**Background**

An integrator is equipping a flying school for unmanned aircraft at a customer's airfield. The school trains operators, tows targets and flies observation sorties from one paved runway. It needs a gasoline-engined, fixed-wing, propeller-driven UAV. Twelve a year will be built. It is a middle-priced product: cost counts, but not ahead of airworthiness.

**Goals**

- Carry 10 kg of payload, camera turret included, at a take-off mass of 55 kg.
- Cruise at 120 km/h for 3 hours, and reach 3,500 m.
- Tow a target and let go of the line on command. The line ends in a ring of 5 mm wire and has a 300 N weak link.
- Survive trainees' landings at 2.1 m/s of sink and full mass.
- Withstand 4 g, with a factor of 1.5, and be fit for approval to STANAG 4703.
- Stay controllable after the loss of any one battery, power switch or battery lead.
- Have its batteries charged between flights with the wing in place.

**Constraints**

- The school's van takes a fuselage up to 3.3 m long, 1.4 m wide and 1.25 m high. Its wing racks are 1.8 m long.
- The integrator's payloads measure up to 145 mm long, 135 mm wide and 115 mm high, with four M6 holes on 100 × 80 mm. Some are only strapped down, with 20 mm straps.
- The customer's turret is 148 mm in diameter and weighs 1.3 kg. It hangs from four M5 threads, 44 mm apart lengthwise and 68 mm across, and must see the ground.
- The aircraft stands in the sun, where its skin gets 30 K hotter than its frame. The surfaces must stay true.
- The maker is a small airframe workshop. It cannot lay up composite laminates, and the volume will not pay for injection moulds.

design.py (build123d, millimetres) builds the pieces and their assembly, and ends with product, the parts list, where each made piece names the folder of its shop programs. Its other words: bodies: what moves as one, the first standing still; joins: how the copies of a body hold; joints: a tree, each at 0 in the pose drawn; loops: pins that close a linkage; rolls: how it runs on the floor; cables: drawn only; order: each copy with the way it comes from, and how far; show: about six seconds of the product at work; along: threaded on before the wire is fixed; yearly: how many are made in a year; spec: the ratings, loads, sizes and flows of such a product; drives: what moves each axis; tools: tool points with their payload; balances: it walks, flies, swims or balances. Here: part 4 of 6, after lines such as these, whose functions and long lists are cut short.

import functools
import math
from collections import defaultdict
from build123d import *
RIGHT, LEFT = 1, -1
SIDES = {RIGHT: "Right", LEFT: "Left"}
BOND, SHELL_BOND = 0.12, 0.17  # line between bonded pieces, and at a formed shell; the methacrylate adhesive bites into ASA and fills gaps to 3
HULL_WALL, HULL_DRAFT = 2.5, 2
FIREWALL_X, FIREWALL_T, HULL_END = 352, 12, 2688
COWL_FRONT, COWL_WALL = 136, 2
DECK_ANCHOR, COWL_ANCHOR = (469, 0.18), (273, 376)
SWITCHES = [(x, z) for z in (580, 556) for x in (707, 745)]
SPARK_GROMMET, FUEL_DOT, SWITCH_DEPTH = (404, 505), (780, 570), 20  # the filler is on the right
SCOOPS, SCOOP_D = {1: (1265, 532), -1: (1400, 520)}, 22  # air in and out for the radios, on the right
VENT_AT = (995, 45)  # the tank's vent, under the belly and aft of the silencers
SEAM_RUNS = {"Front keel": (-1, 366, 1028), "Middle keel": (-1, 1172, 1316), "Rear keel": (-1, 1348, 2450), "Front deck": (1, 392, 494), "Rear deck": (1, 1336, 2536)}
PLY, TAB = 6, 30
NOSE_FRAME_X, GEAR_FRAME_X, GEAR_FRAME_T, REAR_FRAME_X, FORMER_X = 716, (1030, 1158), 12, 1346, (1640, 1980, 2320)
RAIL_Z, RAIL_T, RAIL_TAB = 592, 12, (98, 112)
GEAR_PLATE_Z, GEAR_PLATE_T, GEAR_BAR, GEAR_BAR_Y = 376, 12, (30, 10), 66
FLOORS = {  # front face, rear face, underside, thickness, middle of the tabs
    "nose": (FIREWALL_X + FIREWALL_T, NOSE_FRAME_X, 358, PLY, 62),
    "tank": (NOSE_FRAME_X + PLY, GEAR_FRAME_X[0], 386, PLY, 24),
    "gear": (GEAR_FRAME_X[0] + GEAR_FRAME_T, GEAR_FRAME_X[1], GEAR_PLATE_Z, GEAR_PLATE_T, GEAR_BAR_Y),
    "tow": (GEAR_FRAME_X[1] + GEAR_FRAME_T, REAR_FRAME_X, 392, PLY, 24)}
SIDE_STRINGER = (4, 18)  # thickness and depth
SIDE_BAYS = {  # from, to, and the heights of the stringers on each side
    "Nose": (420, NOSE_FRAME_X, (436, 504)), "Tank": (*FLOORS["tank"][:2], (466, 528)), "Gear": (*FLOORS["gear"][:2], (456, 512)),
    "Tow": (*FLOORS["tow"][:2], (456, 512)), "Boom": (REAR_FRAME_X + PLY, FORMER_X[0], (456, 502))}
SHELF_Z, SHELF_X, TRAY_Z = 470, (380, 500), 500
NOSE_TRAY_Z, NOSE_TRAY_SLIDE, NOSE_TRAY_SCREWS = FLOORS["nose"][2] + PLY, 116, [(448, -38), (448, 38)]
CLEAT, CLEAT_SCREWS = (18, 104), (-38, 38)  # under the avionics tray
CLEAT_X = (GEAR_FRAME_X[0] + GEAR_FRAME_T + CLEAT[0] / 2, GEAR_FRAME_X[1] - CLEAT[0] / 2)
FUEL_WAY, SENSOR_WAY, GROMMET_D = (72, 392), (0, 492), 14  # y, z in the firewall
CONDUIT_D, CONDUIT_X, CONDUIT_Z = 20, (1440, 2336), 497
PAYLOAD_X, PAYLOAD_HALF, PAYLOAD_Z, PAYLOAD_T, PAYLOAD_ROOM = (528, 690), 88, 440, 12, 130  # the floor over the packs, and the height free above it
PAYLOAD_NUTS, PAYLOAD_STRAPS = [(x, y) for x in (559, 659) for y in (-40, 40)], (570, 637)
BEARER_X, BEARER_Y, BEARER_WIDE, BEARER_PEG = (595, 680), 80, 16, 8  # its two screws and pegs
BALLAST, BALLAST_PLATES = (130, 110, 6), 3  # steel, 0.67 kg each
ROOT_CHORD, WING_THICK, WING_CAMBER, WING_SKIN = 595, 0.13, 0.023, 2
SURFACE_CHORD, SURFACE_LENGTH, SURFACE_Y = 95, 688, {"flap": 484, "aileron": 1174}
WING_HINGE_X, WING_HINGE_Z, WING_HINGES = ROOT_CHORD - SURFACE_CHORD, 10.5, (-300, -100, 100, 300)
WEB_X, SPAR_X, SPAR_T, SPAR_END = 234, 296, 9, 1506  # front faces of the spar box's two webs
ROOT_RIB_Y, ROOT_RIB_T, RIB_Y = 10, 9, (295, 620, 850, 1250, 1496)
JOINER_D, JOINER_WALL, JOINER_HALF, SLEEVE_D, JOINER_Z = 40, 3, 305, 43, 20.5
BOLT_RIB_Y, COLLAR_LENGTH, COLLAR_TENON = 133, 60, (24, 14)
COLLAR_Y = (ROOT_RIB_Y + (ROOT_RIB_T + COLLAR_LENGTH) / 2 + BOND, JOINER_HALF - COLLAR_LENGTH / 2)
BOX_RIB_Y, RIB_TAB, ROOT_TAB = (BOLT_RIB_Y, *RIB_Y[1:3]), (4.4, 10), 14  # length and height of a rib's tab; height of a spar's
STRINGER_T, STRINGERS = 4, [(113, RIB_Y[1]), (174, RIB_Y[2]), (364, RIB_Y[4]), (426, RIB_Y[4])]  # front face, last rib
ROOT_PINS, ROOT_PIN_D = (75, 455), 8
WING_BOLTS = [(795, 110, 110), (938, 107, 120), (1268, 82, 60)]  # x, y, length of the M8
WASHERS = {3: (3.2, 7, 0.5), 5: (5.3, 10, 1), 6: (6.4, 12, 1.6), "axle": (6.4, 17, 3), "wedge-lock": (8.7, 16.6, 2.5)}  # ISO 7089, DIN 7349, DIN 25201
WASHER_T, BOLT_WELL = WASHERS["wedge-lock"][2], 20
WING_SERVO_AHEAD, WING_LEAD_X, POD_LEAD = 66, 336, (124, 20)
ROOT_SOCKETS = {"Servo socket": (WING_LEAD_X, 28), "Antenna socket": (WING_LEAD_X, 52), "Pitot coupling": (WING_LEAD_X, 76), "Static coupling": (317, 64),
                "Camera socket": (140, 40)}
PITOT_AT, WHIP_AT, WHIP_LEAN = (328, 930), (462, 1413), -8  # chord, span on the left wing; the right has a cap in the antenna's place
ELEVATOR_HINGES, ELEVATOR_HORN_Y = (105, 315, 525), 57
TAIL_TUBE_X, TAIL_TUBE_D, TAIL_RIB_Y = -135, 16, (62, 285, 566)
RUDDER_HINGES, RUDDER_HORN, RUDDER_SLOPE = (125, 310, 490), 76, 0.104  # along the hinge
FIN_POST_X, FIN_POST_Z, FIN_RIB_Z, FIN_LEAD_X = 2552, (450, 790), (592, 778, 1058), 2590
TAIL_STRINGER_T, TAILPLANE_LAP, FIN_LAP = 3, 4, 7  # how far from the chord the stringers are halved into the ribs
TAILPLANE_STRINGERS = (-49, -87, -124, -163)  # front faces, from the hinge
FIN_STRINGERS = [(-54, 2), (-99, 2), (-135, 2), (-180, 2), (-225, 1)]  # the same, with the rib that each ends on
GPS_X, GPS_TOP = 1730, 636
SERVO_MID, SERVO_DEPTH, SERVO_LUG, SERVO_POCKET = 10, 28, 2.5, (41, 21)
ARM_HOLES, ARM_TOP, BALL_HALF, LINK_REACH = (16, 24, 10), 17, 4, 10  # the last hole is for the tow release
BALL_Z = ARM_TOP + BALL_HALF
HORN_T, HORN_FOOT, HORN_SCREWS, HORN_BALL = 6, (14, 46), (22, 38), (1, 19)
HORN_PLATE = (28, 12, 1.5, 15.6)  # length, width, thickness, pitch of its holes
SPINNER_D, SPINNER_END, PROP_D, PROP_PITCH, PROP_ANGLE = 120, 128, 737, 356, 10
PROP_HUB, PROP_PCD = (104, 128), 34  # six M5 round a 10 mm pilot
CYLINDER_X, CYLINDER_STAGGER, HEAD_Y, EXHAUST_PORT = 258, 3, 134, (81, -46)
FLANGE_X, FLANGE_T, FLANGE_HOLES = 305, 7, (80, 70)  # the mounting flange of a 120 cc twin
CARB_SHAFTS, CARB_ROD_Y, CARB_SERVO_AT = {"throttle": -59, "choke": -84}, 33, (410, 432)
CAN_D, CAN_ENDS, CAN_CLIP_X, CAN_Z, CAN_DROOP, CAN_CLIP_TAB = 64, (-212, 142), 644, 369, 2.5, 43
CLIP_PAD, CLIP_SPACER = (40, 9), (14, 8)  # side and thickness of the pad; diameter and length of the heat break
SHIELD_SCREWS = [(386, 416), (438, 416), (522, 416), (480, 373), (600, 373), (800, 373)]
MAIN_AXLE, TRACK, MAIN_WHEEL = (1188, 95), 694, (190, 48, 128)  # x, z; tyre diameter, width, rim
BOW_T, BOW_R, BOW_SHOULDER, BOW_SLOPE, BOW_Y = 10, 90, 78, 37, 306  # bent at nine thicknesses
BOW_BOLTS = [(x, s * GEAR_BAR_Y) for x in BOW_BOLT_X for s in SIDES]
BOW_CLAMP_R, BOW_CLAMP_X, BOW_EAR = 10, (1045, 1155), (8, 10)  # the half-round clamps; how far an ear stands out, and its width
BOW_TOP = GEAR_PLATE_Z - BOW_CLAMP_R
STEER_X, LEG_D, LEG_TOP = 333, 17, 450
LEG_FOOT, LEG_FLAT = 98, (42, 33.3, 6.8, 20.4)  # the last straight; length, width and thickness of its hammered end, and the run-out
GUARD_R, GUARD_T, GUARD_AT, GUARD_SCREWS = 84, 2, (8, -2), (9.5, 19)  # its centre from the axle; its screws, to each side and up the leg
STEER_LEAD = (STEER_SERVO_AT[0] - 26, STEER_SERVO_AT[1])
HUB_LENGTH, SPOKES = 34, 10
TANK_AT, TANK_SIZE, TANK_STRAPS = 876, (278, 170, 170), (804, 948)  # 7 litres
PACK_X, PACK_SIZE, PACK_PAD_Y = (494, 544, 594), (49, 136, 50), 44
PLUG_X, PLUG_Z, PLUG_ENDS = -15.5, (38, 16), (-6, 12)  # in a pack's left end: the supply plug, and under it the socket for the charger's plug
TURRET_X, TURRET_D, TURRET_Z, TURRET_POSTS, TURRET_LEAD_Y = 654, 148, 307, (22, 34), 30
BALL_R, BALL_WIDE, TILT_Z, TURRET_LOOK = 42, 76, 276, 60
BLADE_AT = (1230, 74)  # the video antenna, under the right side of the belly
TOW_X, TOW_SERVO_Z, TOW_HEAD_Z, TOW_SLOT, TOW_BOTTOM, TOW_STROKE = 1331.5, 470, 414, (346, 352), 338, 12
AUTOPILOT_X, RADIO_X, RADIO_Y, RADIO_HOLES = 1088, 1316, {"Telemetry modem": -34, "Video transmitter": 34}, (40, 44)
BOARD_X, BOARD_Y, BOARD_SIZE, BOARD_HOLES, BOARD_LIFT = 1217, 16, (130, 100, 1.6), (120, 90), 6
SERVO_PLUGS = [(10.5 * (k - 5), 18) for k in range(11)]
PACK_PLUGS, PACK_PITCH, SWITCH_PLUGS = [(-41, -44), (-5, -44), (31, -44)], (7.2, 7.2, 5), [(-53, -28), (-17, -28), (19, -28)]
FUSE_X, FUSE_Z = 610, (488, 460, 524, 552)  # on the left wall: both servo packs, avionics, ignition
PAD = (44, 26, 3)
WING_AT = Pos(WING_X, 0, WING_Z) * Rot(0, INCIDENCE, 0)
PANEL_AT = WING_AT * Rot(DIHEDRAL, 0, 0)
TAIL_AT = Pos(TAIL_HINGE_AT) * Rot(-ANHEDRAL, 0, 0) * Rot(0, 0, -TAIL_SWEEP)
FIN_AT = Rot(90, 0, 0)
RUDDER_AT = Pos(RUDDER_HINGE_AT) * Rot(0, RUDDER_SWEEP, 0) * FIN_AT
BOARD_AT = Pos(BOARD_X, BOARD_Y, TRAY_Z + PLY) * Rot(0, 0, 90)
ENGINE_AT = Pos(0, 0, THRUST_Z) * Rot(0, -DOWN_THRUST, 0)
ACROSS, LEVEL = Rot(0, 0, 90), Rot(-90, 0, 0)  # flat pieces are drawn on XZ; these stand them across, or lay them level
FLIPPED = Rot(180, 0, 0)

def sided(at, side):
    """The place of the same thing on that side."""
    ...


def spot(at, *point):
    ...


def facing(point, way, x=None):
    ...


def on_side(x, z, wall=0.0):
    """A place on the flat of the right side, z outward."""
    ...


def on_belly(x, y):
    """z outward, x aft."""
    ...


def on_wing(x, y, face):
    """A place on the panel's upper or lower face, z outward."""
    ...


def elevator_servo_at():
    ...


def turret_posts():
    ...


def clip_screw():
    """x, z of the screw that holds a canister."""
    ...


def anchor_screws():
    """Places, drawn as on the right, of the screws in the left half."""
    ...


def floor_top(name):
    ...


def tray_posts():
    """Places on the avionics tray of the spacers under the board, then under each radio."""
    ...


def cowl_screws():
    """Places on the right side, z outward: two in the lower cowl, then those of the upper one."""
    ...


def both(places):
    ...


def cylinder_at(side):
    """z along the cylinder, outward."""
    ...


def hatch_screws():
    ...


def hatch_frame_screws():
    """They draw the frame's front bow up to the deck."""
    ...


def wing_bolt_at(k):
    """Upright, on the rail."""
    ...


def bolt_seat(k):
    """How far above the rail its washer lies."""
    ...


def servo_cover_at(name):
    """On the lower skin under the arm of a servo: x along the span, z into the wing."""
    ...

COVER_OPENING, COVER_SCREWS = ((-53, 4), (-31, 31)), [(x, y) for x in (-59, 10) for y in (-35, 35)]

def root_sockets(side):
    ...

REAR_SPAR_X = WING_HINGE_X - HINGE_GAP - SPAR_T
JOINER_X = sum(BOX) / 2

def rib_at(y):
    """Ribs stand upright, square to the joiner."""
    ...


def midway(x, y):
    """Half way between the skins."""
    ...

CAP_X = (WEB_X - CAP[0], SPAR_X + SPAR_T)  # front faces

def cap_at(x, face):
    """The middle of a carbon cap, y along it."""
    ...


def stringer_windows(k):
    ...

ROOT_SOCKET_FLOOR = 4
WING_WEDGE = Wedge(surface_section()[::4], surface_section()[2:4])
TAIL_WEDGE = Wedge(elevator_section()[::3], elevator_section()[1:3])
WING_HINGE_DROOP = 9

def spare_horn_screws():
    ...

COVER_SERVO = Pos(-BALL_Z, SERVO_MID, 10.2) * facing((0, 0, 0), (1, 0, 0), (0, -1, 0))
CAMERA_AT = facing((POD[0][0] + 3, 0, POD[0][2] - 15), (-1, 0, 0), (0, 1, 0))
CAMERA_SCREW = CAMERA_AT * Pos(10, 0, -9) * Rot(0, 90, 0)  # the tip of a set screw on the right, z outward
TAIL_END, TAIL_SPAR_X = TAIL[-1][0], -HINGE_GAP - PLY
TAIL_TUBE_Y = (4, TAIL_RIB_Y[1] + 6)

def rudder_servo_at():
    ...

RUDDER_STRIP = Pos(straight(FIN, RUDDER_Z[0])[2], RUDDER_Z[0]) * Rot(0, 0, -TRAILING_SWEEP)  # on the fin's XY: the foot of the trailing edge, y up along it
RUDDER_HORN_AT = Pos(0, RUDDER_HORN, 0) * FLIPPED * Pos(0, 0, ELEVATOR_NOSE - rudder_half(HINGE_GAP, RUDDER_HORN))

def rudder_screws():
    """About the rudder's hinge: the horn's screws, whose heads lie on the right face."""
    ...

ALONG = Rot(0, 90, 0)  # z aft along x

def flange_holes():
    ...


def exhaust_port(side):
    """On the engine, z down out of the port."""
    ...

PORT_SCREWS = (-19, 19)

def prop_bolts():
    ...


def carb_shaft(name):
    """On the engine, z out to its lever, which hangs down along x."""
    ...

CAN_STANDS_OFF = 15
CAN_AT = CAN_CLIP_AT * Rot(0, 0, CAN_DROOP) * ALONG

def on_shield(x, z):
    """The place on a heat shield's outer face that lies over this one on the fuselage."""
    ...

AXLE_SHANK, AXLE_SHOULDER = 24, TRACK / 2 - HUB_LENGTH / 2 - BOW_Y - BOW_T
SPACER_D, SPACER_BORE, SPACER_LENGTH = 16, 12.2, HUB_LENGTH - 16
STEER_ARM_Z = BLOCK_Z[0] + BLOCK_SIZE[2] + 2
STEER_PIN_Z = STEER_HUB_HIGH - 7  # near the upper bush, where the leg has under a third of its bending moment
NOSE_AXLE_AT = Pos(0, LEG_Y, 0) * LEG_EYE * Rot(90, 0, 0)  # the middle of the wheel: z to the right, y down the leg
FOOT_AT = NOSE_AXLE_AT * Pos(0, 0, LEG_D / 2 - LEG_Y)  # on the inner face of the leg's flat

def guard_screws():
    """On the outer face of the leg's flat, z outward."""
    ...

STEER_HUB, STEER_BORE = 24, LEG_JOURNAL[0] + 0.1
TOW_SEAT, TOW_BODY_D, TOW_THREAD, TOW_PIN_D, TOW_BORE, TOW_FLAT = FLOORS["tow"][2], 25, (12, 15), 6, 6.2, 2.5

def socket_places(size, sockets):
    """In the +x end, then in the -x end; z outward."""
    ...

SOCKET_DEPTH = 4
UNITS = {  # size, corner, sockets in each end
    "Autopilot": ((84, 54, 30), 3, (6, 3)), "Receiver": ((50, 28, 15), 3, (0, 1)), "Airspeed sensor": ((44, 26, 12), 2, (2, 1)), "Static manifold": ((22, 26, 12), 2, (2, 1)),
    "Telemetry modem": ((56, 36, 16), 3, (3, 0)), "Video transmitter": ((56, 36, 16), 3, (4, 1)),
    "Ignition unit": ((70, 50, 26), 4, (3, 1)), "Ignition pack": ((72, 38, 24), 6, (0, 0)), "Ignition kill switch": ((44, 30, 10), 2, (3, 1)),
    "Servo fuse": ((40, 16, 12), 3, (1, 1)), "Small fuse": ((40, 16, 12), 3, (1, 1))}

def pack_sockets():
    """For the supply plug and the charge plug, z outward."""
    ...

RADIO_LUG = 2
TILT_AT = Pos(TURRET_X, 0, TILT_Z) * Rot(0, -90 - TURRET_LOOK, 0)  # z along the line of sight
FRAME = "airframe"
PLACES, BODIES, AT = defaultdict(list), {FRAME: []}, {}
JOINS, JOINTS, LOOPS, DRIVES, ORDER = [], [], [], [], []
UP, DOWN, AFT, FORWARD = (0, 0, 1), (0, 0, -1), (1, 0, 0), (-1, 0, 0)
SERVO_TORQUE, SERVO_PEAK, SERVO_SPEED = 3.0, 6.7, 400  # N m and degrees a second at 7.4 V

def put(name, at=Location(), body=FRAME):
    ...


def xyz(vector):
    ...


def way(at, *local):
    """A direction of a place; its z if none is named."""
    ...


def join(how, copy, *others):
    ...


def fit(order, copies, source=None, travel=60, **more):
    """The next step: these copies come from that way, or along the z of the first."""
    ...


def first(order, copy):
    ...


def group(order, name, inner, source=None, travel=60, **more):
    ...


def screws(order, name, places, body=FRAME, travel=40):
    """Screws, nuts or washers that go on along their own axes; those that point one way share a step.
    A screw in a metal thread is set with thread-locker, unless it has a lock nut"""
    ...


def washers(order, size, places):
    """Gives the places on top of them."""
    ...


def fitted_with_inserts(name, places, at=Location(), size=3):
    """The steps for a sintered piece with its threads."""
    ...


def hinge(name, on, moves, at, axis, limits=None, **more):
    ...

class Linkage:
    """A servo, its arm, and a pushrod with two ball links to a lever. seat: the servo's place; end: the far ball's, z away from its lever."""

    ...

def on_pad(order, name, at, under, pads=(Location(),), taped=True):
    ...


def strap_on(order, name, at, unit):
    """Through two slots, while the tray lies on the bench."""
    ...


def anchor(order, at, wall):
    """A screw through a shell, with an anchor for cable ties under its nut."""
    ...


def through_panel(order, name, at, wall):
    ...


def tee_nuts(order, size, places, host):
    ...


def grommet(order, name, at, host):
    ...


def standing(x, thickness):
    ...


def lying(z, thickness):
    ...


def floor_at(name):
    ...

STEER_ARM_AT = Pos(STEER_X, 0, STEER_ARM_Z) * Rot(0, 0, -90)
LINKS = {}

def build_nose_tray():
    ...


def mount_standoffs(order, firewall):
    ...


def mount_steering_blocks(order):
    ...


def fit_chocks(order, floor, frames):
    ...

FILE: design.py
STRAPS = {}


def thread_straps(order, name, stations, floor, host):
    """Their lower halves, from under the open floor."""
    STRAPS[name] = fit(order, [put(name + " loop", Pos(x, 0, floor_top(floor)) * ACROSS) for x in stations], DOWN, 200)
    join("glue", host, *STRAPS[name])


def build_frames():
    """The plywood skeleton, with all that sits deep in it."""
    order = []
    firewall = first(order, put("Firewall", standing(FIREWALL_X, FIREWALL_T)))
    mount_standoffs(order, firewall)
    mount_steering_blocks(order)
    collar = fit(order, put("Firewall collar"), AFT)
    join("glue", collar, firewall)
    for y, z in (FUEL_WAY, SENSOR_WAY):
        grommet(order, "Firewall grommet", Pos(FIREWALL_X, y, z) * Rot(0, -90, 0), firewall)
    nose = fit(order, put("Nose floor", floor_at("nose")), AFT)
    join("glue", nose, firewall)
    for side in SIDES:
        at = Pos(0, side * BEARER_Y, 0)
        group(order, SIDES[side].lower() + " bearer", fitted_with_inserts("Payload bearer", [at * Pos(x, 0, PAYLOAD_Z) for x in BEARER_X], at, 5), UP)
        join("glue", nose, f"Payload bearer-{len(PLACES['Payload bearer'])}")
    group(order, "nose tray", build_nose_tray(), path=[[PLY + 0.5, 0, 0], [0, 0, 2], [NOSE_TRAY_SLIDE - PLY - 0.5, 0, 0], [0, 0, 110], [30, 0, 0], [0, 0, 120]])
    screws(order, "Screw M3x14", washers(order, 3, [Pos(x, y, FLOORS["nose"][2]) * FLIPPED for x, y in NOSE_TRAY_SCREWS]))
    thread_straps(order, "Pack strap", PACK_X, "nose", nose)
    frames, floors, bars = [firewall], {"nose": nose}, []
    for frame, x, thickness, before, after in (("Nose frame", NOSE_FRAME_X, PLY, "nose", "tank"), ("Front gear frame", GEAR_FRAME_X[0], GEAR_FRAME_T, "tank", "gear"),
                                               ("Rear gear frame", GEAR_FRAME_X[1], GEAR_FRAME_T, "gear", "tow"), ("Rear frame", REAR_FRAME_X, PLY, "tow", None)):
        frames.append(fit(order, put(frame, standing(x, thickness)), AFT))
        join("glue", frames[-1], floors[before])
        if after:
            floors[after] = fit(order, put("Gear plate" if after == "gear" else after.capitalize() + " floor", floor_at(after)), AFT)
            join("glue", frames[-1], floors[after])
        if after == "gear":
            bars = fit(order, [put("Gear bar", Pos(0, s * GEAR_BAR_Y, floor_top("gear") + GEAR_BAR[1] / 2)) for s in SIDES], AFT)
    for bar in bars:
        join("glue", bar, floors["gear"], *frames[2:4])
    join("glue", floors["gear"], *fit(order, [put("Crush sleeve", Pos(x, y, GEAR_PLATE_Z)) for x, y in BOW_BOLTS], DOWN))
    fit_chocks(order, floors["tank"], frames[1:3])
    thread_straps(order, "Tank strap", TANK_STRAPS, "tank", floors["tank"])
    tow_body = fit(order, put("Tow body", Pos(TOW_X, 0)), DOWN)  # the belly closes on it, and takes the line's pull
    fit(order, put("Thin nut M12", Pos(TOW_X, 0, floor_top("tow")) * Rot(0, 0, 30)), travel=20)
    fit(order, put("Tow pin", Pos(TOW_X, 0), "tow pin"), UP, 80)
    JOINTS.append({"name": "tow release", "type": "slide", "on": FRAME, "moves": "tow pin", "at": [TOW_X, 0, TOW_SEAT], "axis": list(UP), "range": [0, TOW_STROKE]})
    radius = ARM_HOLES[2]
    tow = Linkage("tow release", facing((REAR_FRAME_X, -radius, TOW_SERVO_Z), FORWARD, (0, 1, 0)), 37, radius,
                  facing((REAR_FRAME_X - BALL_Z, 0, TOW_HEAD_Z), FORWARD), "tow pin", "Tow pushrod")
    DRIVES.append({"joint": tow.name, "by": [tow.servo, tow.arm], "rated": int(SERVO_TORQUE * 1000 / radius), "peak": int(SERVO_PEAK * 1000 / radius), "speed": int(math.radians(SERVO_SPEED) * radius)})
    tow.bolt_servo(order)
    tow.connect(order)
    LINKS["tow release"] = tow
    for k, x in enumerate(CLEAT_X):
        inner = []
        cleat = first(inner, put("Tray cleat", Pos(x, 0) * lying(TRAY_Z - PLY, PLY)))
        tee_nuts(inner, 3, [Pos(x, y, TRAY_Z - PLY) * FLIPPED for y in CLEAT_SCREWS], cleat)
        group(order, f"cleat {k + 1}", inner, UP, 120)
        join("glue", cleat, frames[2 + k])
    rails = []
    for side in SIDES:
        inner = []
        rails.append(first(inner, put("Wing rail", sided(lying(RAIL_Z, RAIL_T), side))))
        join("glue", rails[-1], *screws(inner, "Rail nut", [Pos(x, side * y, RAIL_Z) * FLIPPED for x, y, _ in WING_BOLTS], travel=20))
        group(order, SIDES[side].lower() + " rail", inner, UP)
        join("glue", rails[-1], *frames[1:])
    return order, frames + [collar, nose, floors["tank"], tow_body], rails, floors


def half_shell(order, side):
    """A half of the fuselage with what is fixed in its skin."""
    half = first(order, put(SIDES[side] + " fuselage"))
    stringers = [put(bay + " bay stringer", sided(lying(z - SIDE_STRINGER[0] / 2, SIDE_STRINGER[0]), side)) for bay, (_, _, heights) in SIDE_BAYS.items() for z in heights]
    join("glue", half, *fit(order, stringers, (0, -side, 0), 130))
    grommet(order, "Grommet", sided(on_side(*SPARK_GROMMET), side), half)
    inner, at = [], sided(on_side(*clip_screw(), HULL_WALL + BOND), side) * FLIPPED
    pad = first(inner, put("Clip pad", at * Pos(0, 0, CLIP_PAD[1] / 2) * LEVEL))
    tee_nuts(inner, 5, [at * Pos(0, 0, CLIP_PAD[1])], pad)
    group(order, SIDES[side].lower() + " clip pad", inner, way(at))
    join("glue", half, pad)
    walls = [sided(on_side(x, z), side) for x, z in SHIELD_SCREWS]
    screws(order, "Shield spacer", walls)
    fit(order, put(SIDES[side] + " heat shield"), (0, side, 0))
    screws(order, "Button screw M3x16", [sided(on_shield(x, z), side) for x, z in SHIELD_SCREWS])
    screws(order, "Lock nut M3", washers(order, 3, [at * Pos(0, 0, -HULL_WALL) * FLIPPED for at in walls]), travel=10)
    if side == LEFT:
        for name, z in zip(("Servo fuse", "Servo fuse", "Small fuse", "Small fuse"), FUSE_Z):
            on_pad(order, name, sided(on_side(FUSE_X, z, HULL_WALL + 0.05), side) * FLIPPED, half)
        for at in anchor_screws():
            anchor(order, sided(at, side), HULL_WALL + 0.02)
        for place in SWITCHES:
            through_panel(order, "Panel switch", sided(on_side(*place), side), HULL_WALL)
    else:
        through_panel(order, "Fuel filler", on_side(*FUEL_DOT), HULL_WALL)
        through_panel(order, "Video antenna", on_belly(*BLADE_AT), HULL_WALL)
        through_panel(order, "Vent fitting", on_belly(*VENT_AT), HULL_WALL)
        grommet(order, "Grommet", on_belly(TURRET_X, TURRET_LEAD_Y), half)
        join("glue", half, *[fit(order, put("Air scoop", on_side(x, z) * Rot(0, 0, 90 - 90 * sense))) for sense, (x, z) in SCOOPS.items()])
    return half


def build_fuselage():
    right = half_shell(ORDER, RIGHT)
    strips = [fit(ORDER, put(name + " strip"), path=[[0, 0, -3 * face], [0, -300, 0]]) for name, (face, _, _) in SEAM_RUNS.items()]
    order, frames, rails, floors = build_frames()
    group(ORDER, "frames", order, (0, -1, 0), 300)
    order = []
    conduit = first(order, put("Cable conduit", Pos(CONDUIT_X[0], 0, CONDUIT_Z) * ALONG))
    formers = fit(order, [put(f"Boom former {k + 1}", standing(x, PLY)) for k, x in enumerate(FORMER_X)], AFT, 720)
    join("glue", conduit, *formers)
    group(ORDER, "boom formers", order, (0, -1, 0), 300)
    group(ORDER, "hatch frame", fitted_with_inserts("Hatch frame", [at * Pos(0, 0, -HULL_WALL - 0.3) for at in hatch_screws() + hatch_frame_screws()]), (0, -1, 0), 300)
    inside = [*strips, *formers, "Hatch frame-1", *fit(ORDER, [put("Elevator servo block"), put("Tail cap")], (0, -1, 0), 300)]
    order = []
    left = half_shell(order, LEFT)
    group(ORDER, "left half", order, (0, -1, 0), 300)
    join("glue", left, right)
    for half, rail in zip((right, left), rails):
        join("glue", half, *frames, *inside, rail)
    screws(ORDER, "Button screw M3x8", hatch_frame_screws())
    mast = fit(ORDER, put("GPS mast"), UP)
    join("glue", mast, right, left, fit(ORDER, put("GPS antenna", Pos(GPS_X, 0, GPS_TOP - 20))))  # the antenna sits on mounting tape
    return (right, left), floors


def hang(order, name, surface, axis, side, stations, spar, limits, droop=0, origin=None):
    """A control surface on its hinges. axis: the place of its hinge line on the right side, x aft."""
    inner = []
    copy = first(inner, put(surface, sided(origin or axis, side), name))
    for y in stations:
        at = sided(axis * Pos(0, y, 0), side)
        fork, tongue = put("Hinge fork", at), put("Hinge tongue", at * Rot(0, droop, 0), name)
        fit(inner, [fork, tongue], way(AT[tongue], *FORWARD), 30)
        join("glue", fork, spar)
        join("glue", tongue, copy)
    middle = sided(axis * Pos(0, stations[len(stations) // 2], 0), side)
    hinge(name, FRAME, name, middle.position, way(middle, 0, 1, 0), limits)
    return inner, way(middle, *AFT)


def plate_on(order, name, side, front, rear):
    """A horn plate under the heads of two screws."""
    plate = sided(facing((front.position + rear.position) / 2, way(front), rear.position - front.position), side)
    fit(order, put("Horn plate", plate * Pos(0, 0, HORN_PLATE[2] / 2) * LEVEL, name), way(plate), 30)


def horn_on(order, name, kind, at, side, heads):
    fit(order, put(kind, sided(at, side), name), way(sided(at, side), *DOWN), 30)
    plate_on(order, name, side, *(head for head, _ in heads))
    thick = HORN_PLATE[2]
    for head, deep in heads:
        screws(order, f"Button screw M3x{min((16, 20, 25, 30), key=lambda length: abs(length - deep - thick - 7))}", [sided(head, side) * Pos(0, 0, thick)], name)


def horn_ball(at, wedge, sense=1):
    x, z = wedge.ball()
    return at * Pos(x, sense * (HORN_T / 2 + BALL_HALF), z) * Rot(-90 * sense, 0, 0)


def build_tail(halves):
    root = fit(ORDER, put("Tail root"), UP)
    post = fit(ORDER, put("Fin post", Pos(FIN_POST_X, 0, FIN_POST_Z[0])), UP, 150)
    join("glue", root, *halves, post)
    join("glue", post, "Elevator servo block-1")
    order = []
    skins = [first(order, put("Right fin skin", FIN_AT))]
    tape = fit(order, put("Fin tape", FIN_AT), path=[[12, 0, 0], [0, -60, 0]])
    inner = []
    spar = first(inner, put("Fin spar", RUDDER_AT * Pos(TAIL_SPAR_X + PLY / 2, 0, 0) * ACROSS))
    ribs = fit(inner, [put(f"Fin rib {k + 1}", lying(z - PLY / 2, PLY)) for k, z in enumerate(FIN_RIB_Z)], FORWARD, 20)
    join("glue", spar, *ribs)
    stringers = fit(inner, [put(f"Fin stringer {k + 1}", RUDDER_AT * Pos(x + TAIL_STRINGER_T / 2, 0, 0) * ACROSS) for k, (x, _) in enumerate(FIN_STRINGERS)], (0, -1, 0), 50)
    for stringer, (_, last) in zip(stringers, FIN_STRINGERS):
        join("glue", stringer, *ribs[:last])
    group(order, "fin skeleton", inner, (0, -1, 0))
    seat = fit(order, put("Rudder servo block"), (0, -1, 0))
    fin_tip = fit(order, put("Fin tip", FIN_AT), (0, -1, 0))
    skins.append(fit(order, put("Left fin skin", FIN_AT), (0, -1, 0)))
    for skin in skins:
        join("glue", skin, *ribs, *stringers, spar, seat, tape, fin_tip, root)
    join("glue", *skins)
    join("glue", post, *ribs[:2])
    group(ORDER, "fin", order, UP, 260)
    inner, aft = hang(ORDER, "rudder", "Rudder", RUDDER_AT, RIGHT, RUDDER_HINGES, spar, (-28, 28), origin=FIN_AT * RUDDER_STRIP)
    horn_on(inner, "rudder", "Tail horn", RUDDER_AT * RUDDER_HORN_AT, RIGHT, [(RUDDER_AT * at, deep) for at, deep in rudder_screws()])
    group(ORDER, "rudder", inner, path=[xyz(aft * 16), [100, 0, 0]])
    ball = horn_ball(RUDDER_AT * RUDDER_HORN_AT, TAIL_WEDGE, -1)
    links = [Linkage("rudder", rudder_servo_at(), 0, ARM_HOLES[1], ball, "rudder", "Rudder pushrod", planar=False)]
    for side in SIDES:
        name, at = SIDES[side].lower() + " elevator", sided(TAIL_AT, side)
        out, up, order = way(at, 0, side, 0), way(at), []
        lower, upper = ("Tailplane skin B", "Tailplane skin A")[::side]
        skins = [first(order, put(lower, at * FLIPPED))]
        tape = fit(order, put("Tailplane tape", at if side == RIGHT else at * FLIPPED), path=[xyz(way(at, 12, 0, 0)), xyz(up * 60)])
        inner = []
        spar = first(inner, put("Tailplane spar", sided(TAIL_AT * Pos(TAIL_SPAR_X + PLY / 2, 0, 0) * ACROSS, side)))
        ribs = fit(inner, [put(f"Tailplane rib {k + 1}", sided(TAIL_AT * Pos(0, y, 0), side)) for k, y in enumerate(TAIL_RIB_Y)], way(at, *FORWARD), 20)
        carrier = fit(inner, put("Tailplane tube", sided(TAIL_AT * Pos(TAIL_TUBE_X, TAIL_TUBE_Y[0], 0) * LEVEL, side)), -out, 300)
        stringers = fit(inner, [put(f"Tailplane stringer {k + 1}", sided(TAIL_AT * Pos(x + TAIL_STRINGER_T / 2, 0, 0) * ACROSS, side)) for k, x in enumerate(TAILPLANE_STRINGERS)], up, 40)
        for member in (spar, *stringers):
            join("glue", member, *ribs)
        group(order, SIDES[side].lower() + " tailplane skeleton", inner, up)
        tail_tip = fit(order, put(SIDES[side] + " tailplane tip", at), up)
        skins.append(fit(order, put(upper, at), up))
        for skin in skins:
            join("glue", skin, *ribs, *stringers, spar, tape, tail_tip, root)
        join("glue", *skins)
        join("glue", carrier, *ribs[:2], root)
        group(ORDER, SIDES[side].lower() + " tailplane", order, out, 80)
        inner, aft = hang(ORDER, name, SIDES[side] + " elevator", TAIL_AT, side, ELEVATOR_HINGES, spar, (-20, 20))
        horn_at = TAIL_AT * Pos(0, ELEVATOR_HORN_Y, 0)
        horn_on(inner, name, "Tail horn", horn_at, side, [(horn_at * at, deep) for at, deep in TAIL_WEDGE.screws()])
        group(ORDER, name, inner, aft, 100)
        links.append(Linkage(name, sided(elevator_servo_at(), side), -90 * side, ARM_HOLES[1], sided(horn_ball(horn_at, TAIL_WEDGE), side), name, "Elevator pushrod", planar=False))
    for link in links:
        link.drive(-TAIL_WEDGE.ball()[1] / ARM_HOLES[1])
        link.fit_servo(ORDER)
        link.fit_rod(ORDER, travel=30)
        link.screw_arm(ORDER)
        link.screw_lever(ORDER)
        LINKS[link.name] = link


def build_skeleton(side):
    """A panel's spars, ribs and stringers lock each other by their tabs. Gives the steps, what the skins are bonded to, and three of its pieces."""
    order = []

    def spar(name, x, thickness=SPAR_T):
        return put(name, sided(PANEL_AT * Pos(x + thickness / 2, 0, 0) * ACROSS, side))

    def ribs(names, stations, source):
        return fit(order, [put(name, sided(rib_at(y), side)) for name, y in zip(names, stations)], source, 30)

    def numbered(name):
        return [f"{name} {k + 1}" for k in range(len(RIB_Y))]

    def caps(x, source):
        return fit(order, [put("Spar cap", sided(PANEL_AT * cap_at(x, face), side)) for face in (1, -1)], source, 20)
    aft, ahead = way(WING_AT, *AFT), way(WING_AT, *FORWARD)
    main = first(order, spar("Main spar", SPAR_X))
    join("glue", main, *caps(CAP_X[1], aft))
    behind = ribs(["Rear bolt rib", *numbered("Rear rib")], (BOLT_RIB_Y, *RIB_Y), aft)
    rear = fit(order, spar("Rear spar", REAR_SPAR_X), aft, 20)
    collars, between = ribs(numbered("Joiner collar"), COLLAR_Y, ahead), ribs(numbered("Box rib"), BOX_RIB_Y, ahead)
    web = fit(order, spar("Front web", WEB_X), ahead, 20)
    join("glue", web, *caps(CAP_X[0], ahead))
    noses = ribs(["Bolt rib", *numbered("Nose rib")], (BOLT_RIB_Y, *RIB_Y[:-1]), ahead)
    root = fit(order, put("Root rib", sided(rib_at(ROOT_RIB_Y), side)), (0, -side, 0), 20)
    sleeve = fit(order, put("Joiner sleeve", sided(WING_AT * Pos(JOINER_X, 4, JOINER_Z) * LEVEL, side)), (0, -side, 0), 320)
    stringers = fit(order, [spar(f"Stringer {k + 1}", x, STRINGER_T) for k, (x, _) in enumerate(STRINGERS)], -way(WING_AT), 80)
    join("glue", sleeve, root, between[0], *collars)
    join("glue", main, root, *behind, *collars, *between, noses[-1])
    join("glue", web, root, *noses[:-1], *collars, *between)
    join("glue", rear, root, *behind)
    for stringer, (x, last) in zip(stringers, STRINGERS):
        join("glue", stringer, root, *(noses if x < WEB_X else behind)[:RIB_Y.index(last) + 2])
    return order, [main, web, rear, root, *noses, *between, *behind, *stringers], (root, noses[0], rear)


def build_panel(side):
    at, order, word = sided(PANEL_AT, side), [], SIDES[side]
    up = way(at)
    lower = first(order, put(word + " lower skin", at))
    for name in root_sockets(side):
        through_panel(order, name, sided(PANEL_AT * on_wing(*ROOT_SOCKETS[name], -1), side), WING_SKIN)
    doublers = []
    for kind in SURFACE_Y:
        inner, seat = [], PANEL_AT * servo_cover_at(kind) * Pos(0, 0, WING_SKIN + 0.05)
        doublers.append(first(inner, put("Cover doubler", sided(seat * Pos(0, 0, PLY / 2) * LEVEL, side))))
        tee_nuts(inner, 3, [sided(seat * Pos(x, y, PLY), side) for x, y in COVER_SCREWS], doublers[-1])
        group(order, f"{word.lower()} {kind} doubler", inner, up)
    tape = fit(order, put(word + " wing tape", at), path=[xyz(way(at, 20, 0, 0)), xyz(up * 80)])
    hard = [put(f"{word} hard point {k + 1}") for k in range(len(WING_BOLTS))]
    fit(order, hard[2], UP, 130)
    inner, skeleton, (root, bolt_rib, rear) = build_skeleton(side)
    group(order, word.lower() + " skeleton", inner, up, 100)
    fit(order, hard[:2], UP, 130)
    join("glue", rear, hard[2])
    join("glue", bolt_rib, *hard[:2])
    wing_tip = fit(order, put(word + " wing tip", at), up)
    upper = fit(order, put(word + " upper skin", at), up)
    join("glue", lower, upper, *doublers)
    for skin in (lower, upper):
        join("glue", skin, *skeleton, *hard, tape, wing_tip)
    for kind, limits, angle in (("flap", (0, 35), 24), ("aileron", (-20, 20), 0)):
        name, axis = f"{word.lower()} {kind}", PANEL_AT * Pos(WING_HINGE_X, SURFACE_Y[kind], WING_HINGE_Z)
        inner, aft = hang(order, name, "Flap" if kind == "flap" else word + " aileron", axis, side, WING_HINGES, rear, limits, WING_HINGE_DROOP)
        horn_on(inner, name, "Wing horn", axis, side, [(axis * at, deep) for at, deep in WING_WEDGE.screws()])
        if kind == "aileron":
            heads = [axis * at for at in spare_horn_screws()]
            plate_on(inner, name, side, *heads)
            screws(inner, "Tapping screw 2.9x13", [sided(at, side) * Pos(0, 0, HORN_PLATE[2]) for at in heads], name)
        group(order, name, inner, aft, 40)
        cover = PANEL_AT * servo_cover_at(kind)
        link = LINKS[name] = Linkage(name, sided(cover * COVER_SERVO, side), side * (90 - angle), ARM_HOLES[1], sided(horn_ball(axis, WING_WEDGE), side), name, kind.capitalize() + " pushrod")
        link.drive(-WING_WEDGE.ball()[1] / ARM_HOLES[1])
        inner = []
        first(inner, put("Servo cover", sided(cover, side)))
        link.fit_servo(inner, path=[xyz(way(link.seat) * 0.3), xyz(way(sided(cover, side)) * 50)])
        group(order, name + " cover", inner, -way(sided(cover, side)))
        screws(order, "Button screw M3x12", [sided(cover * Pos(x, y, -2) * FLIPPED, side) for x, y in COVER_SCREWS])
        link.connect(order)
    # Antenna, cap and pitot are set in silicone, and can be cut free
    join("glue", fit(order, put("Whip antenna" if side == LEFT else "Antenna cap", sided(PANEL_AT * on_wing(*WHIP_AT, 1), side))), upper)
    if side == LEFT:
        join("glue", fit(order, put("Pitot", sided(PANEL_AT * on_wing(*PITOT_AT, -1), side))), lower)
        head = CAMERA_SCREW * Pos(0, 0, 8)
        group(order, "camera pod", fitted_with_inserts("Camera pod", [head]), UP)
        join("glue", "Camera pod-1", upper)
        fit(order, put("Pilot camera", CAMERA_AT))
        screws(order, "Set screw M3x8", [head])
        for pin in fit(order, [put("Root pin", WING_AT * Pos(x, -19, 11) * LEVEL) for x in ROOT_PINS]):
            join("glue", pin, root)
    return order


def build_wing():
    order = build_panel(LEFT)
    fit(order, put("Wing joiner", WING_AT * Pos(JOINER_X, -JOINER_HALF, JOINER_Z) * LEVEL), travel=320)
    group(order, "right panel", build_panel(RIGHT), (0, 1, 0), 330)
    group(ORDER, "wing", order, UP, 200)
    for k, (_, _, length) in enumerate(WING_BOLTS):
        seats = both([wing_bolt_at(k) * Pos(0, 0, bolt_seat(k))])
        for word, at in zip(SIDES.values(), both([wing_bolt_at(k)])):
            join("glue", fit(ORDER, put(f"Bolt sleeve {k + 1}", at), travel=130), f"{word} hard point {k + 1}-1")
        fit(ORDER, [put("Wedge-lock washer", at) for at in seats])
        screws(ORDER, f"Screw M8x{length}", [at * Pos(0, 0, WASHER_T) for at in seats], travel=130)


def wheel(outer, name, at, kind, on):
    """Hub, tyre and bearings about the z of this place, slid onto their axle and held by a screw."""
    order = []
    hub = put(kind + " hub", at, name)
    tyre = put(kind + " tyre", at, name)
    order.append({"put": [hub, tyre]})
    for s in SIDES:
        seat = at * (Rot(0, 0, 0) if s > 0 else FLIPPED) * Pos(0, 0, HUB_LENGTH / 2 - 8)
        join("press", fit(order, [put("Bearing outer ring", seat, name), put("Bearing inner ring", seat, on)], travel=20)[0], hub)
        if s > 0:
            fit(order, put("Bearing spacer", at * Pos(0, 0, -SPACER_LENGTH / 2), on), -way(at))
    hinge(name, on, name, at.position, (0, 1, 0))
    WHEELS.append([name, tyre])
    group(outer, name, order, way(at))
    end = at * Pos(0, 0, HUB_LENGTH / 2)
    fit(outer, put("Axle washer", end, on))
    screws(outer, "Button screw M6x12", [end * Pos(0, 0, WASHERS["axle"][2])], on)


WHEELS = []


def build_gear():
    under = BOW_TOP - BOW_T - BOW_CLAMP_R
    fit(ORDER, [put("Bow clamp", Pos(0, s * GEAR_BAR_Y, GEAR_PLATE_Z)) for s in SIDES], DOWN)
    fit(ORDER, put("Main bow"), DOWN)
    fit(ORDER, [put("Bow clamp", Pos(0, s * GEAR_BAR_Y, under) * FLIPPED) for s in SIDES], DOWN)
    screws(ORDER, "Screw M6x55", washers(ORDER, 6, [Pos(x, y, under) * FLIPPED for x, y in BOW_BOLTS]), travel=60)
    for side in SIDES:
        name, at = SIDES[side].lower() + " wheel", sided(Pos(MAIN_AXLE[0], BOW_Y + BOW_T, MAIN_AXLE[1]) * LEVEL, side)
        fit(ORDER, put("Main axle", at))
        fit(ORDER, put("Lock nut M10", at * Pos(0, 0, -BOW_T) * FLIPPED))
        wheel(ORDER, name, at * Pos(0, 0, AXLE_SHOULDER + HUB_LENGTH / 2), "Main wheel", FRAME)
    body, order = "nose leg", []
    first(order, put("Nose leg", body=body))
    fit(order, put("Mudguard", Pos(NOSE_AXLE_AT.position), body), (0, 1, 0))
    screws(order, "Button screw M4x16", guard_screws(), body, 20)
    screws(order, "Lock nut M4", [at * Pos(0, 0, -LEG_FLAT[2] - GUARD_T) * FLIPPED for at in guard_screws()], body, 12)
    fit(order, put("Nose axle", FOOT_AT, body))
    fit(order, put("Lock nut M10", FOOT_AT * Pos(0, 0, -LEG_FLAT[2]) * FLIPPED, body))
    wheel(order, "nose wheel", NOSE_AXLE_AT, "Nose wheel", body)
    fit(ORDER, put("Steering arm", STEER_ARM_AT, body), FORWARD)
    group(ORDER, "nose gear", order, DOWN, 150)
    head, nut = (STEER_ARM_AT * Pos(s * STEER_HUB / 2, 0, STEER_PIN_Z) * Rot(0, 90 * s, 0) for s in (-1, 1))
    screws(ORDER, "Screw M4x30", [head], body)
    fit(ORDER, put("Lock nut M4", nut, body), path=[[0, -9, 0], [-120, 0, 0]])
    hinge("steering", FRAME, body, (STEER_X, 0, STEER_ARM_Z), UP, (-28, 28))
    LINKS["steering"].screw_lever(ORDER, path=[[0, 0, 13], [0, -150, 0]])

def build_power_plant():
    threads = [at * Pos(0, 0, -COWL_WALL - 0.3) for at in both(cowl_screws())]
    group(ORDER, "cowl ring", fitted_with_inserts("Cowl ring", [at for at in threads if at.position.X > FIREWALL_X - 20]), FORWARD, 140)
    join("glue", "Cowl ring-1", "Firewall-1")
    order, shaft, ahead = [], ENGINE_AT * ALONG * Rot(0, 0, -PROP_ANGLE), way(ENGINE_AT, *FORWARD)
    engine, crank = put("Engine", ENGINE_AT), put("Crankshaft", shaft, "propeller")
    order.append({"put": [engine, crank]})
    levers = [put("Carburettor lever", ENGINE_AT * carb_shaft(name), name) for name in CARB_SHAFTS]
    fit(order, [put("Carburettor", ENGINE_AT), *levers], way(ENGINE_AT, *DOWN))
    screws(order, "Screw M5x55", [ENGINE_AT * Pos(CYLINDER_X + x, 0, -92) * FLIPPED for x in (-16, 16)], travel=60)
    group(ORDER, "engine", order, ahead, 200)
    screws(ORDER, "Screw M6x20", [ENGINE_AT * Pos(FLANGE_X - FLANGE_T, y, z) * Rot(0, -90, 0) for y, z in flange_holes()])
    for name in CARB_SHAFTS:
        at = ENGINE_AT * carb_shaft(name)
        hinge(name, FRAME, name, at.position, way(at), (-37.5, 37.5))
        LINKS[name].screw_lever(ORDER)
    for side in SIDES:
        port, can = ENGINE_AT * exhaust_port(side), sided(CAN_AT, side)
        pipe = fit(ORDER, put(SIDES[side] + " header"), way(port))
        screws(ORDER, "Screw M5x16", [port * Pos(x, 0, 4.5) for x in PORT_SCREWS], travel=20)
        coupler = fit(ORDER, put("Coupler", can), travel=40)
        inner, clip_at = [], sided(CAN_AT * Rot(0, -90, 0) * facing((0, 0, 0), UP, (0, -1, 0)), side)
        canister = first(inner, put("Canister", can))
        join("clamp", fit(inner, put("Canister clip", clip_at), way(can), 200), canister)
        fit(ORDER, put("Clip spacer", clip_at * Pos(CAN_CLIP_TAB, 0, 0.02 - CAN_D / 2 - CAN_STANDS_OFF)))
        group(ORDER, SIDES[side].lower() + " canister", inner, path=[xyz(way(can) * 20), [0, side * 80, 0]])
        join("press", coupler, pipe, canister)  # it is pushed on, and its two spring clips squeeze it
        screws(ORDER, "Button screw M5x25", [clip_at * Pos(CAN_CLIP_TAB, 0, -CAN_D / 2)])
    order = fitted_with_inserts("Lower cowl", [at for at in threads if at.position.X < FIREWALL_X - 20])
    anchor(order, sided(on_side(*COWL_ANCHOR), LEFT), COWL_WALL + 0.1)
    group(ORDER, "lower cowl", order, path=[[0, 0, -170], [-300, 0, 0]])
    fit(ORDER, put("Upper cowl"), UP, 120)
    screws(ORDER, "Button screw M3x8", both(cowl_screws()))
    for name in ("Spinner backplate", "Propeller", "Prop washer"):
        fit(ORDER, put(name, shaft, "propeller"), ahead, 80)
    screws(ORDER, "Screw M5x45", [shaft * Pos(x, y, PROP_HUB[0] - 5) * FLIPPED for x, y in prop_bolts()], "propeller", 60)
    fit(ORDER, put("Spinner", shaft, "propeller"), ahead, 100)
    screws(ORDER, "Screw M5x80", [shaft * Pos(0, 0, 10) * FLIPPED], "propeller", 100)
    hinge("propeller", FRAME, "propeller", spot(shaft, 0, 0, 190), ahead)
    DRIVES.append({"joint": "propeller", "by": [engine, crank], "rated": 12.4, "peak": 14, "speed": 7000 * 6})


UNIT_AT = {"Receiver": [(1085, 62), (1085, -62)], "Airspeed sensor": [(1192, -68)], "Static manifold": [(1252, -68)]}


def build_avionics():
    order, top = [], TRAY_Z + PLY
    tray = first(order, put("Avionics tray", lying(TRAY_Z, PLY)))
    tee_nuts(order, 3, [at * Pos(0, 0, -PLY) * FLIPPED for posts in tray_posts() for at in posts], tray)
    units = [("Power board", BOARD_AT, BOARD_SIZE[2]), *((name, Pos(RADIO_X, y, top) * Rot(0, 0, 180), RADIO_LUG) for name, y in RADIO_Y.items())]
    for (name, at, thickness), posts in zip(units, tray_posts()):
        fit(order, [put("Board spacer", post) for post in posts])
        fit(order, put(name, at * Pos(0, 0, BOARD_LIFT)))
        screws(order, "Screw M3x16", [post * Pos(0, 0, BOARD_LIFT + thickness) for post in posts])
    at = Pos(AUTOPILOT_X, 0, top)
    strap_on(order, "Autopilot strap", at, on_pad(order, "Autopilot", at, tray, [Pos(s * 27, 0) * ACROSS for s in SIDES]))
    for name, places in UNIT_AT.items():
        for x, y in places:
            on_pad(order, name, Pos(x, y, top), tray)
    group(ORDER, "avionics", order, path=[[-PLY - 0.3, 0, 0.1], [0, 0, 30], [-200, 0, 0], [0, 0, 250]])
    screws(ORDER, "Screw M3x14", washers(ORDER, 3, [Pos(x, y, top) for x in CLEAT_X for y in CLEAT_SCREWS]))


def build_turret():
    base, yoke, ball = put("Camera turret"), put("Turret yoke", body="turret pan"), put("Turret ball", TILT_AT, "turret tilt")
    fit(ORDER, [base, yoke, ball], DOWN)
    screws(ORDER, "Screw M5x16", washers(ORDER, 5, [Pos(x, y, floor_top("nose")) for x, y in turret_posts()]))
    hinge("turret pan", FRAME, "turret pan", (TURRET_X, 0, TURRET_Z), UP)
    hinge("turret tilt", "turret pan", "turret tilt", TILT_AT.position, (0, 1, 0), (TURRET_LOOK - 120, TURRET_LOOK))  # from 30 past the nadir up to level
    for name, pair in (("turret pan", [base, yoke]), ("turret tilt", [yoke, ball])):
        DRIVES.append({"joint": name, "by": pair, "rated": 0.2, "peak": 0.4, "speed": 120})


def tie_down(name, k, at, load, **more):
    join("tie", fit(ORDER, put(name, at * ACROSS), **more), STRAPS[name][k], load)  # the halves close by hook and loop


PACKS = [("Servo pack-1", "Servo pack"), ("Servo pack-2", "Servo pack"), ("Avionics pack-1", "Avionics pack")]


def build_equipment(floors):
    build_turret()
    for k, ((_, name), x) in enumerate(zip(PACKS, PACK_X)):
        at, out = Pos(x, 0, floor_top("nose")), [[0, 0, 5], [600 - x, 0, 0], [0, 0, 300]]
        pads = fit(ORDER, [put("Foam pad", at * Pos(0, s * PACK_PAD_Y, PAD[2] / 2) * LEVEL) for s in SIDES], path=out)
        join("glue", floors["nose"], *pads)
        tie_down("Pack strap", k, at, fit(ORDER, put(name, at * Pos(0, 0, PAD[2])), path=out), path=out)
    for pack, name in PACKS:
        at = AT[pack] * pack_sockets()[0]
        x, y, z = xyz(at.position)
        out = [[0, -8, 0], [0, 0, PAYLOAD_Z - z], [0, -y, 0], [600 - x, 0, 0], [0, 0, 300]]
        join("press", fit(ORDER, put(name + " plug", at), path=out), pack)  # its contacts grip, and it is pulled by hand
    order = []
    tee_nuts(order, 6, [Pos(x, y, PAYLOAD_Z) * FLIPPED for x, y in PAYLOAD_NUTS], first(order, put("Payload floor", lying(PAYLOAD_Z, PAYLOAD_T))))
    group(ORDER, "payload floor", order, UP, 260)
    screws(ORDER, "Screw M5x25", washers(ORDER, 5, [Pos(x, s * BEARER_Y, PAYLOAD_Z + PAYLOAD_T) for x in BEARER_X for s in SIDES]))
    seats = [PAYLOAD_Z + PAYLOAD_T + k * BALLAST[2] for k in range(BALLAST_PLATES + 1)]
    for z in seats[:-1]:
        fit(ORDER, put("Ballast plate", lying(z, BALLAST[2])), UP, 260)
    screws(ORDER, "Screw M6x35", washers(ORDER, 6, [Pos(x, y, seats[-1]) for x, y in PAYLOAD_NUTS]))
    at = Pos(0, 0, floor_top("tank"))
    join("glue", floors["tank"], *fit(ORDER, [put("Foam pad", at * Pos(x, s * 42, PAD[2] / 2) * LEVEL) for x in TANK_STRAPS for s in SIDES], UP, 320))
    tank = fit(ORDER, put("Fuel tank", at * Pos(TANK_AT, 0, PAD[2])), UP, 320)
    for k, x in enumerate(TANK_STRAPS):
        tie_down("Tank strap", k, at * Pos(x, 0, 0), tank, source=UP, travel=200)


def close_up():
    fit(ORDER, put("Wing fairing"), path=[[-50, 0, 0], [0, 0, 120]])
    fit(ORDER, put("Hatch"), UP, 120)
    screws(ORDER, "Button screw M3x8", hatch_screws())


def lay_out():
    halves, floors = build_fuselage()
    build_tail(halves)
    build_gear()
    build_power_plant()
    build_avionics()
    build_equipment(floors)
    build_wing()
    close_up()


lay_out()


# ======================================================================== Cables and hoses
# Servo rail, 7.4 V, 8 A running, 30 A with six servos stalled and 55 A with all: two packs, each through its own XT60 plug and a 40 A fuse to a transistor
#   switch and diodes on the power board, so that neither can feed the other. Eleven keyed, latching plugs of 8.5 A are fused at 6.3 A against shorts.
#   Each servo (5 A stall) has its own driver and position sensor; its pulses come from the autopilot through the board.
# Avionics rail, 11.1 V, 3 A: one pack through an XT30 plug and a 10 A fuse to the third transistor switch. Three branches have a fuse each:
#   payload 3 A (video transmitter, turret with its own two drivers, pilot camera), modem 1 A, autopilot 2 A. The autopilot also has a diode
#   from the servo rail as its back-up, reads each pack's voltage, and feeds at 5 V both receivers, the airspeed sensor and the GNSS antenna.
# Three panel switches hold the transistors off, so that a broken switch or lead leaves its rail on.
# Ignition rail, 6 V, 0.7 A: one pack through a 10 A fuse, the fourth switch and the kill switch, which the autopilot holds shut, to the
#   ignition unit with its Hall sensor and two spark leads, whose braid is the spark's return. Opening either switch stops the engine.
# Each pack has a supply plug of its own, is changed without unthreading a lead, and is charged outside the aircraft. A lithium pack has a second
#   socket, which takes its poles, cell taps and thermistor, through the pack's protection, to the charger (8 A at most).
# The probe's two hoses go through two root couplings: pitot to the airspeed sensor, static through a manifold to its other side and to the barometer.
# The three tail servos' own leads plug into the boom's leads inside their pockets, and each lead to the wing ends in a plug under its root
# A pack's supply leads are single wires; every other lead has its two to twelve cores, return included, in one jacket
CABLES = []
RED, BLACK, BRAID, HOSE, AIR = "red plastic", "black plastic", "stainless steel", "yellow plastic", "clear plastic"
LANE_Z = 578  # over the tank, under the rails


def cable(d, finish, *points):
    points = [Vector(p) for p in points]
    ways = [(b - a).normalized() for a, b in zip(points, points[1:])]
    turns = [ways[0], *((a + b).normalized() for a, b in zip(ways[:-2], ways[1:-1]))]
    turns += [ways[-1]] * (len(points) - len(turns))
    turns[1] = ways[0]
    CABLES.append({"d": d, "finish": finish, "through": [[FRAME, xyz(p), xyz(turn)] for p, turn in zip(points, turns)]})


def out_of(at, length=10):
    """The first two points of a lead that leaves along the z of a place."""
    return [at.position, spot(at, 0, 0, length)]


def socket(copy, k, length=10):
    size, _, sockets = UNITS[copy.rsplit("-", 1)[0]]
    return out_of(AT[copy] * socket_places(size, sockets)[k] * Pos(0, 0, -SOCKET_DEPTH), length)


def board_plug(x, y, length=24):
    return out_of(AT["Power board-1"] * Pos(x, y, BOARD_SIZE[2]), length)


def plug_end(copy, pole=0):
    """The back of a pack's plug; a supply plug's poles lie along its longer side."""
    return out_of(AT[copy] * Pos(0, 2.5 * pole, PLUG_ENDS[1]), 4 if pole < 0 else 1)


def switch_tag(k, pole):
    return out_of(AT[f"Panel switch-{k + 1}"] * Pos(2.5 * pole, 0, -SWITCH_DEPTH) * FLIPPED, 8)


def servo_lead(name):
    return out_of(LINKS[name].seat * Pos(SERVO_MID - 20, 0, 5 - SERVO_DEPTH) * Rot(0, -90, 0), 6)


def over_tank(y, z=LANE_Z):
    """From the nose frame to the tray."""
    return [(722, y, z - 22), (765, y, z), (890, y, z), (1024, y, z)]


def under_payload(y):
    """Between the packs and the payload floor, then up behind it."""
    return [(545, y, 429), (680, y, 428), (702, y, 446), (705, y, 520), *over_tank(y)]


def down_boom(y, z):
    """Through the rear frame and the conduit, so far from its axis."""
    return [(REAR_FRAME_X, 2 * y, 536 + 2 * z), *((x, y, CONDUIT_Z + z) for x in (CONDUIT_X[0] - 14, CONDUIT_X[0] + 16, *FORMER_X[:2], CONDUIT_X[1] - 20, CONDUIT_X[1] + 8))]


def service_loop(copy, swing, lane):
    """Slack to lift the wing 150, and the plug in this socket."""
    plug = out_of(AT[copy] * Pos(0, 0, ROOT_SOCKET_FLOOR), 12)
    x, y, z = plug[0].X, plug[0].Y, LANE_Z + 10 + lane
    return [(x + 50, y + swing, z - 6), (x - 20, y + swing, z - 2), (x - 66, y + swing, z), (x - 84, y + swing / 2, z), (x - 66, y, z), (x - 20, y, z + 2), *plug[::-1]]


def root_end(copy):
    """A root socket's end inside the wing."""
    return out_of(AT[copy] * Pos(0, 0, -9) * FLIPPED, 5)


def in_wing(copy, side, lane, last):
    """From a root socket out through the ribs' windows, as far as this rib."""
    at = sided(PANEL_AT, side)
    start = abs(spot(at.inverse(), *AT[copy].position).Y)
    return [*root_end(copy), *(spot(at, WING_LEAD_X + lane, side * y, 11) for y in (start + 22, BOLT_RIB_Y, *RIB_Y[:last]))]


def through_stringer(k, side, span):
    """The middle of its window nearest to this place."""
    x, y = STRINGERS[k][0] + STRINGER_T / 2, min((sum(ends) / 2 for ends in stringer_windows(k)), key=lambda y: abs(y - span))
    return spot(sided(PANEL_AT, side), x, side * y, midway(x, y))


def wire_supply():
    packs = [("Servo pack plug-1", "Servo fuse-1", 4, 3), ("Servo pack plug-2", "Servo fuse-2", 4, 1), ("Avionics pack plug-1", "Small fuse-1", 2.5, 2)]
    for n, (plug, fuse, d, k) in enumerate(packs):
        (x, y), z, lane, start = PACK_PLUGS[n], FUSE_Z[n], -78 + 12 * n, AT[plug].position.X
        plus, minus = (board_plug(x + pole * PACK_PITCH[n] / 2, y, 28)[::-1] for pole in (1, -1))
        up_the_wall = [[(482, -98, 416), (498, -80, 455), (530, -104, 476)], [(529, -97, 415), (534, -93, 448), (552, -97, 459)], [(577, -95, 415), (564, -96, 446), (556, -97, 502), (562, -108, 520)]][n]
        cable(d, RED, *plug_end(plug, 1), *up_the_wall, *socket(fuse, 1, 12)[::-1])
        cable(d, RED, *socket(fuse, 0, 12), (676, -101 + 4 * n, z + 8), *over_tank(lane), (1205, plus[0].Y - 6, 574), *plus)
        cable(d, BLACK, *plug_end(plug, -1), (start + 16, -100, 402), (620, -103, 402 + 6 * n), (680, -99, 410 + 6 * n), (703, -88 + 5 * n, 450), *over_tank(lane + 6), (1205, minus[0].Y - 6, 574), *minus)
        end, (x, z) = board_plug(*SWITCH_PLUGS[n])[::-1], SWITCHES[k]
        cable(2.5, BLACK, *switch_tag(k, 0), (x + 14, -88, z + 2 * (z < LANE_Z)), *over_tank(-82 + 4 * n, LANE_Z + 6)[1 + (x > NOSE_FRAME_X):], (1196, end[0].Y - 4, 566), *end)


def wire_ignition():
    kill, unit = "Ignition kill switch-1", "Ignition unit-1"
    cable(2.5, RED, *plug_end("Ignition pack plug-1", 1), (522, 44, 500), (522, -74, 524), (544, -104, 542), *socket("Small fuse-2", 1)[::-1])
    cable(2.5, RED, *socket("Small fuse-2", 0), (676, -106, 556), (690, -94, 574), *switch_tag(0, -1)[::-1])
    cable(2.5, RED, *switch_tag(0, 1), (702, -88, 586), (676, -94, 584), (600, -96, 562), (534, -90, 534), (523, -50, 504), (521, -14, 488), *socket(kill, 0)[::-1])
    cable(2.5, BLACK, *plug_end("Ignition pack plug-1", -1), (520, 32, 488), *socket(kill, 2)[::-1])
    cable(3, BLACK, *socket(kill, 3), (434, 8, 500), (470, 4, 520), (506, -14, 516), (520, -32, 502), *socket(unit, 3)[::-1])
    cable(2.5, BLACK, *socket(kill, 1), (519, 18, 468), (522, 46, 442), *under_payload(61)[:-1], (1000, 50, LANE_Z), (1027, 30, 562), (1027, 10, 534), *socket("Autopilot-1", 7)[::-1])
    sensor = out_of(ENGINE_AT * Pos(164, -6, -23) * Rot(90, 0, 0), 14)
    cable(2.5, BLACK, *sensor, (180, -33, 476), (205, -26, 516), (250, -6, 538), (300, 0, 543), (328, 0, 512), (342, *SENSOR_WAY), (374, *SENSOR_WAY), (400, -34, 492), *socket(unit, 1)[::-1])
    x, z = SPARK_GROMMET
    for side, k, inside in ((LEFT, 2, [(412, -62, 495), (406, -77, 501)]), (RIGHT, 0, [(402, -12, 498), (398, 50, 506)])):
        wall = sided(on_side(x, z), side)
        cap = out_of(cylinder_at(side) * Pos(30, 0, 139) * ALONG, 14)
        cable(6.5, BRAID, *socket(unit, k, 8), *inside, spot(wall, 0, 0, -18), spot(wall, 0, 0, -4), spot(wall, 0, 0, 10), (x - 2, side * 143, z - 9), (x - 16, side * 152, z - 29), (x - 46, side * 152, z - 32), *cap[::-1])


def wire_servos():
    plugs = {name: board_plug(*at) for name, at in zip(("left aileron", "left flap", "left elevator", "rudder", "right elevator", "tow release",
                                                        "steering", "throttle", "choke", "right flap", "right aileron"), SERVO_PLUGS)}
    for name, y, bay in (("steering", 46, [(468, 20, 428), (400, 10, 406), (*STEER_LEAD, 380), (*STEER_LEAD, 358)]),
                         ("throttle", 51, [(512, 10, 436), (484, -62, 446), (460, -84, 456), (398, -80, 456), (385, -77, 442)]),
                         ("choke", 56, [(470, 84, 452), (398, 80, 456), (385, 77, 442)])):
        cable(3, BLACK, *plugs[name], (plugs[name][0].X - 30, y, 568), *under_payload(y)[::-1], *bay, *servo_lead(name)[::-1])
    for side, root in ((LEFT, "Servo socket-1"), (RIGHT, "Servo socket-2")):
        for kind, lane, last in (("flap", 10, 1), ("aileron", 5, 3)):
            name, at = f"{SIDES[side].lower()} {kind}", sided(PANEL_AT, side)
            end, plug = servo_lead(name), plugs[name]
            own = spot(at.inverse(), *end[1])
            cable(3, BLACK, *plug, (plug[0].X - 24, plug[0].Y + side * 6, 566), *service_loop(root, side * (30 + lane), lane - 5))
            way_in = through_stringer(2, side, abs(own.Y) - 40)
            cable(3, BLACK, *in_wing(root, side, lane, last), way_in - way(at, 18, side * 36, -3), way_in, spot(at, own.X - 16, own.Y - side * 6, own.Z + 1), *end[::-1])
    cable(3, BLACK, *plugs["tow release"], (1222, 12, 566), (1335, -12, 560), (1370, -34, 528), (1372, -50, 488), *servo_lead("tow release")[::-1])
    cable(3, BLACK, *plugs["rudder"], (1222, -4, 566), (1290, 0, 562), *down_boom(0, 4), (2480, 14, 508), (FIN_POST_X, 15, 506), (FIN_LEAD_X - 8, 4, 510), (FIN_LEAD_X, 0, 526),
          (FIN_LEAD_X, 0, FIN_RIB_Z[0]), *servo_lead("rudder")[::-1])
    for side in SIDES:
        name = SIDES[side].lower() + " elevator"
        cable(3, BLACK, *plugs[name], (1222, plugs[name][0].Y, 564), (1290, 6 * side, 554), *down_boom(3.5 * side, -2), (2420, 6 * side, 436), (2455, 6 * side, 430), *servo_lead(name)[::-1])
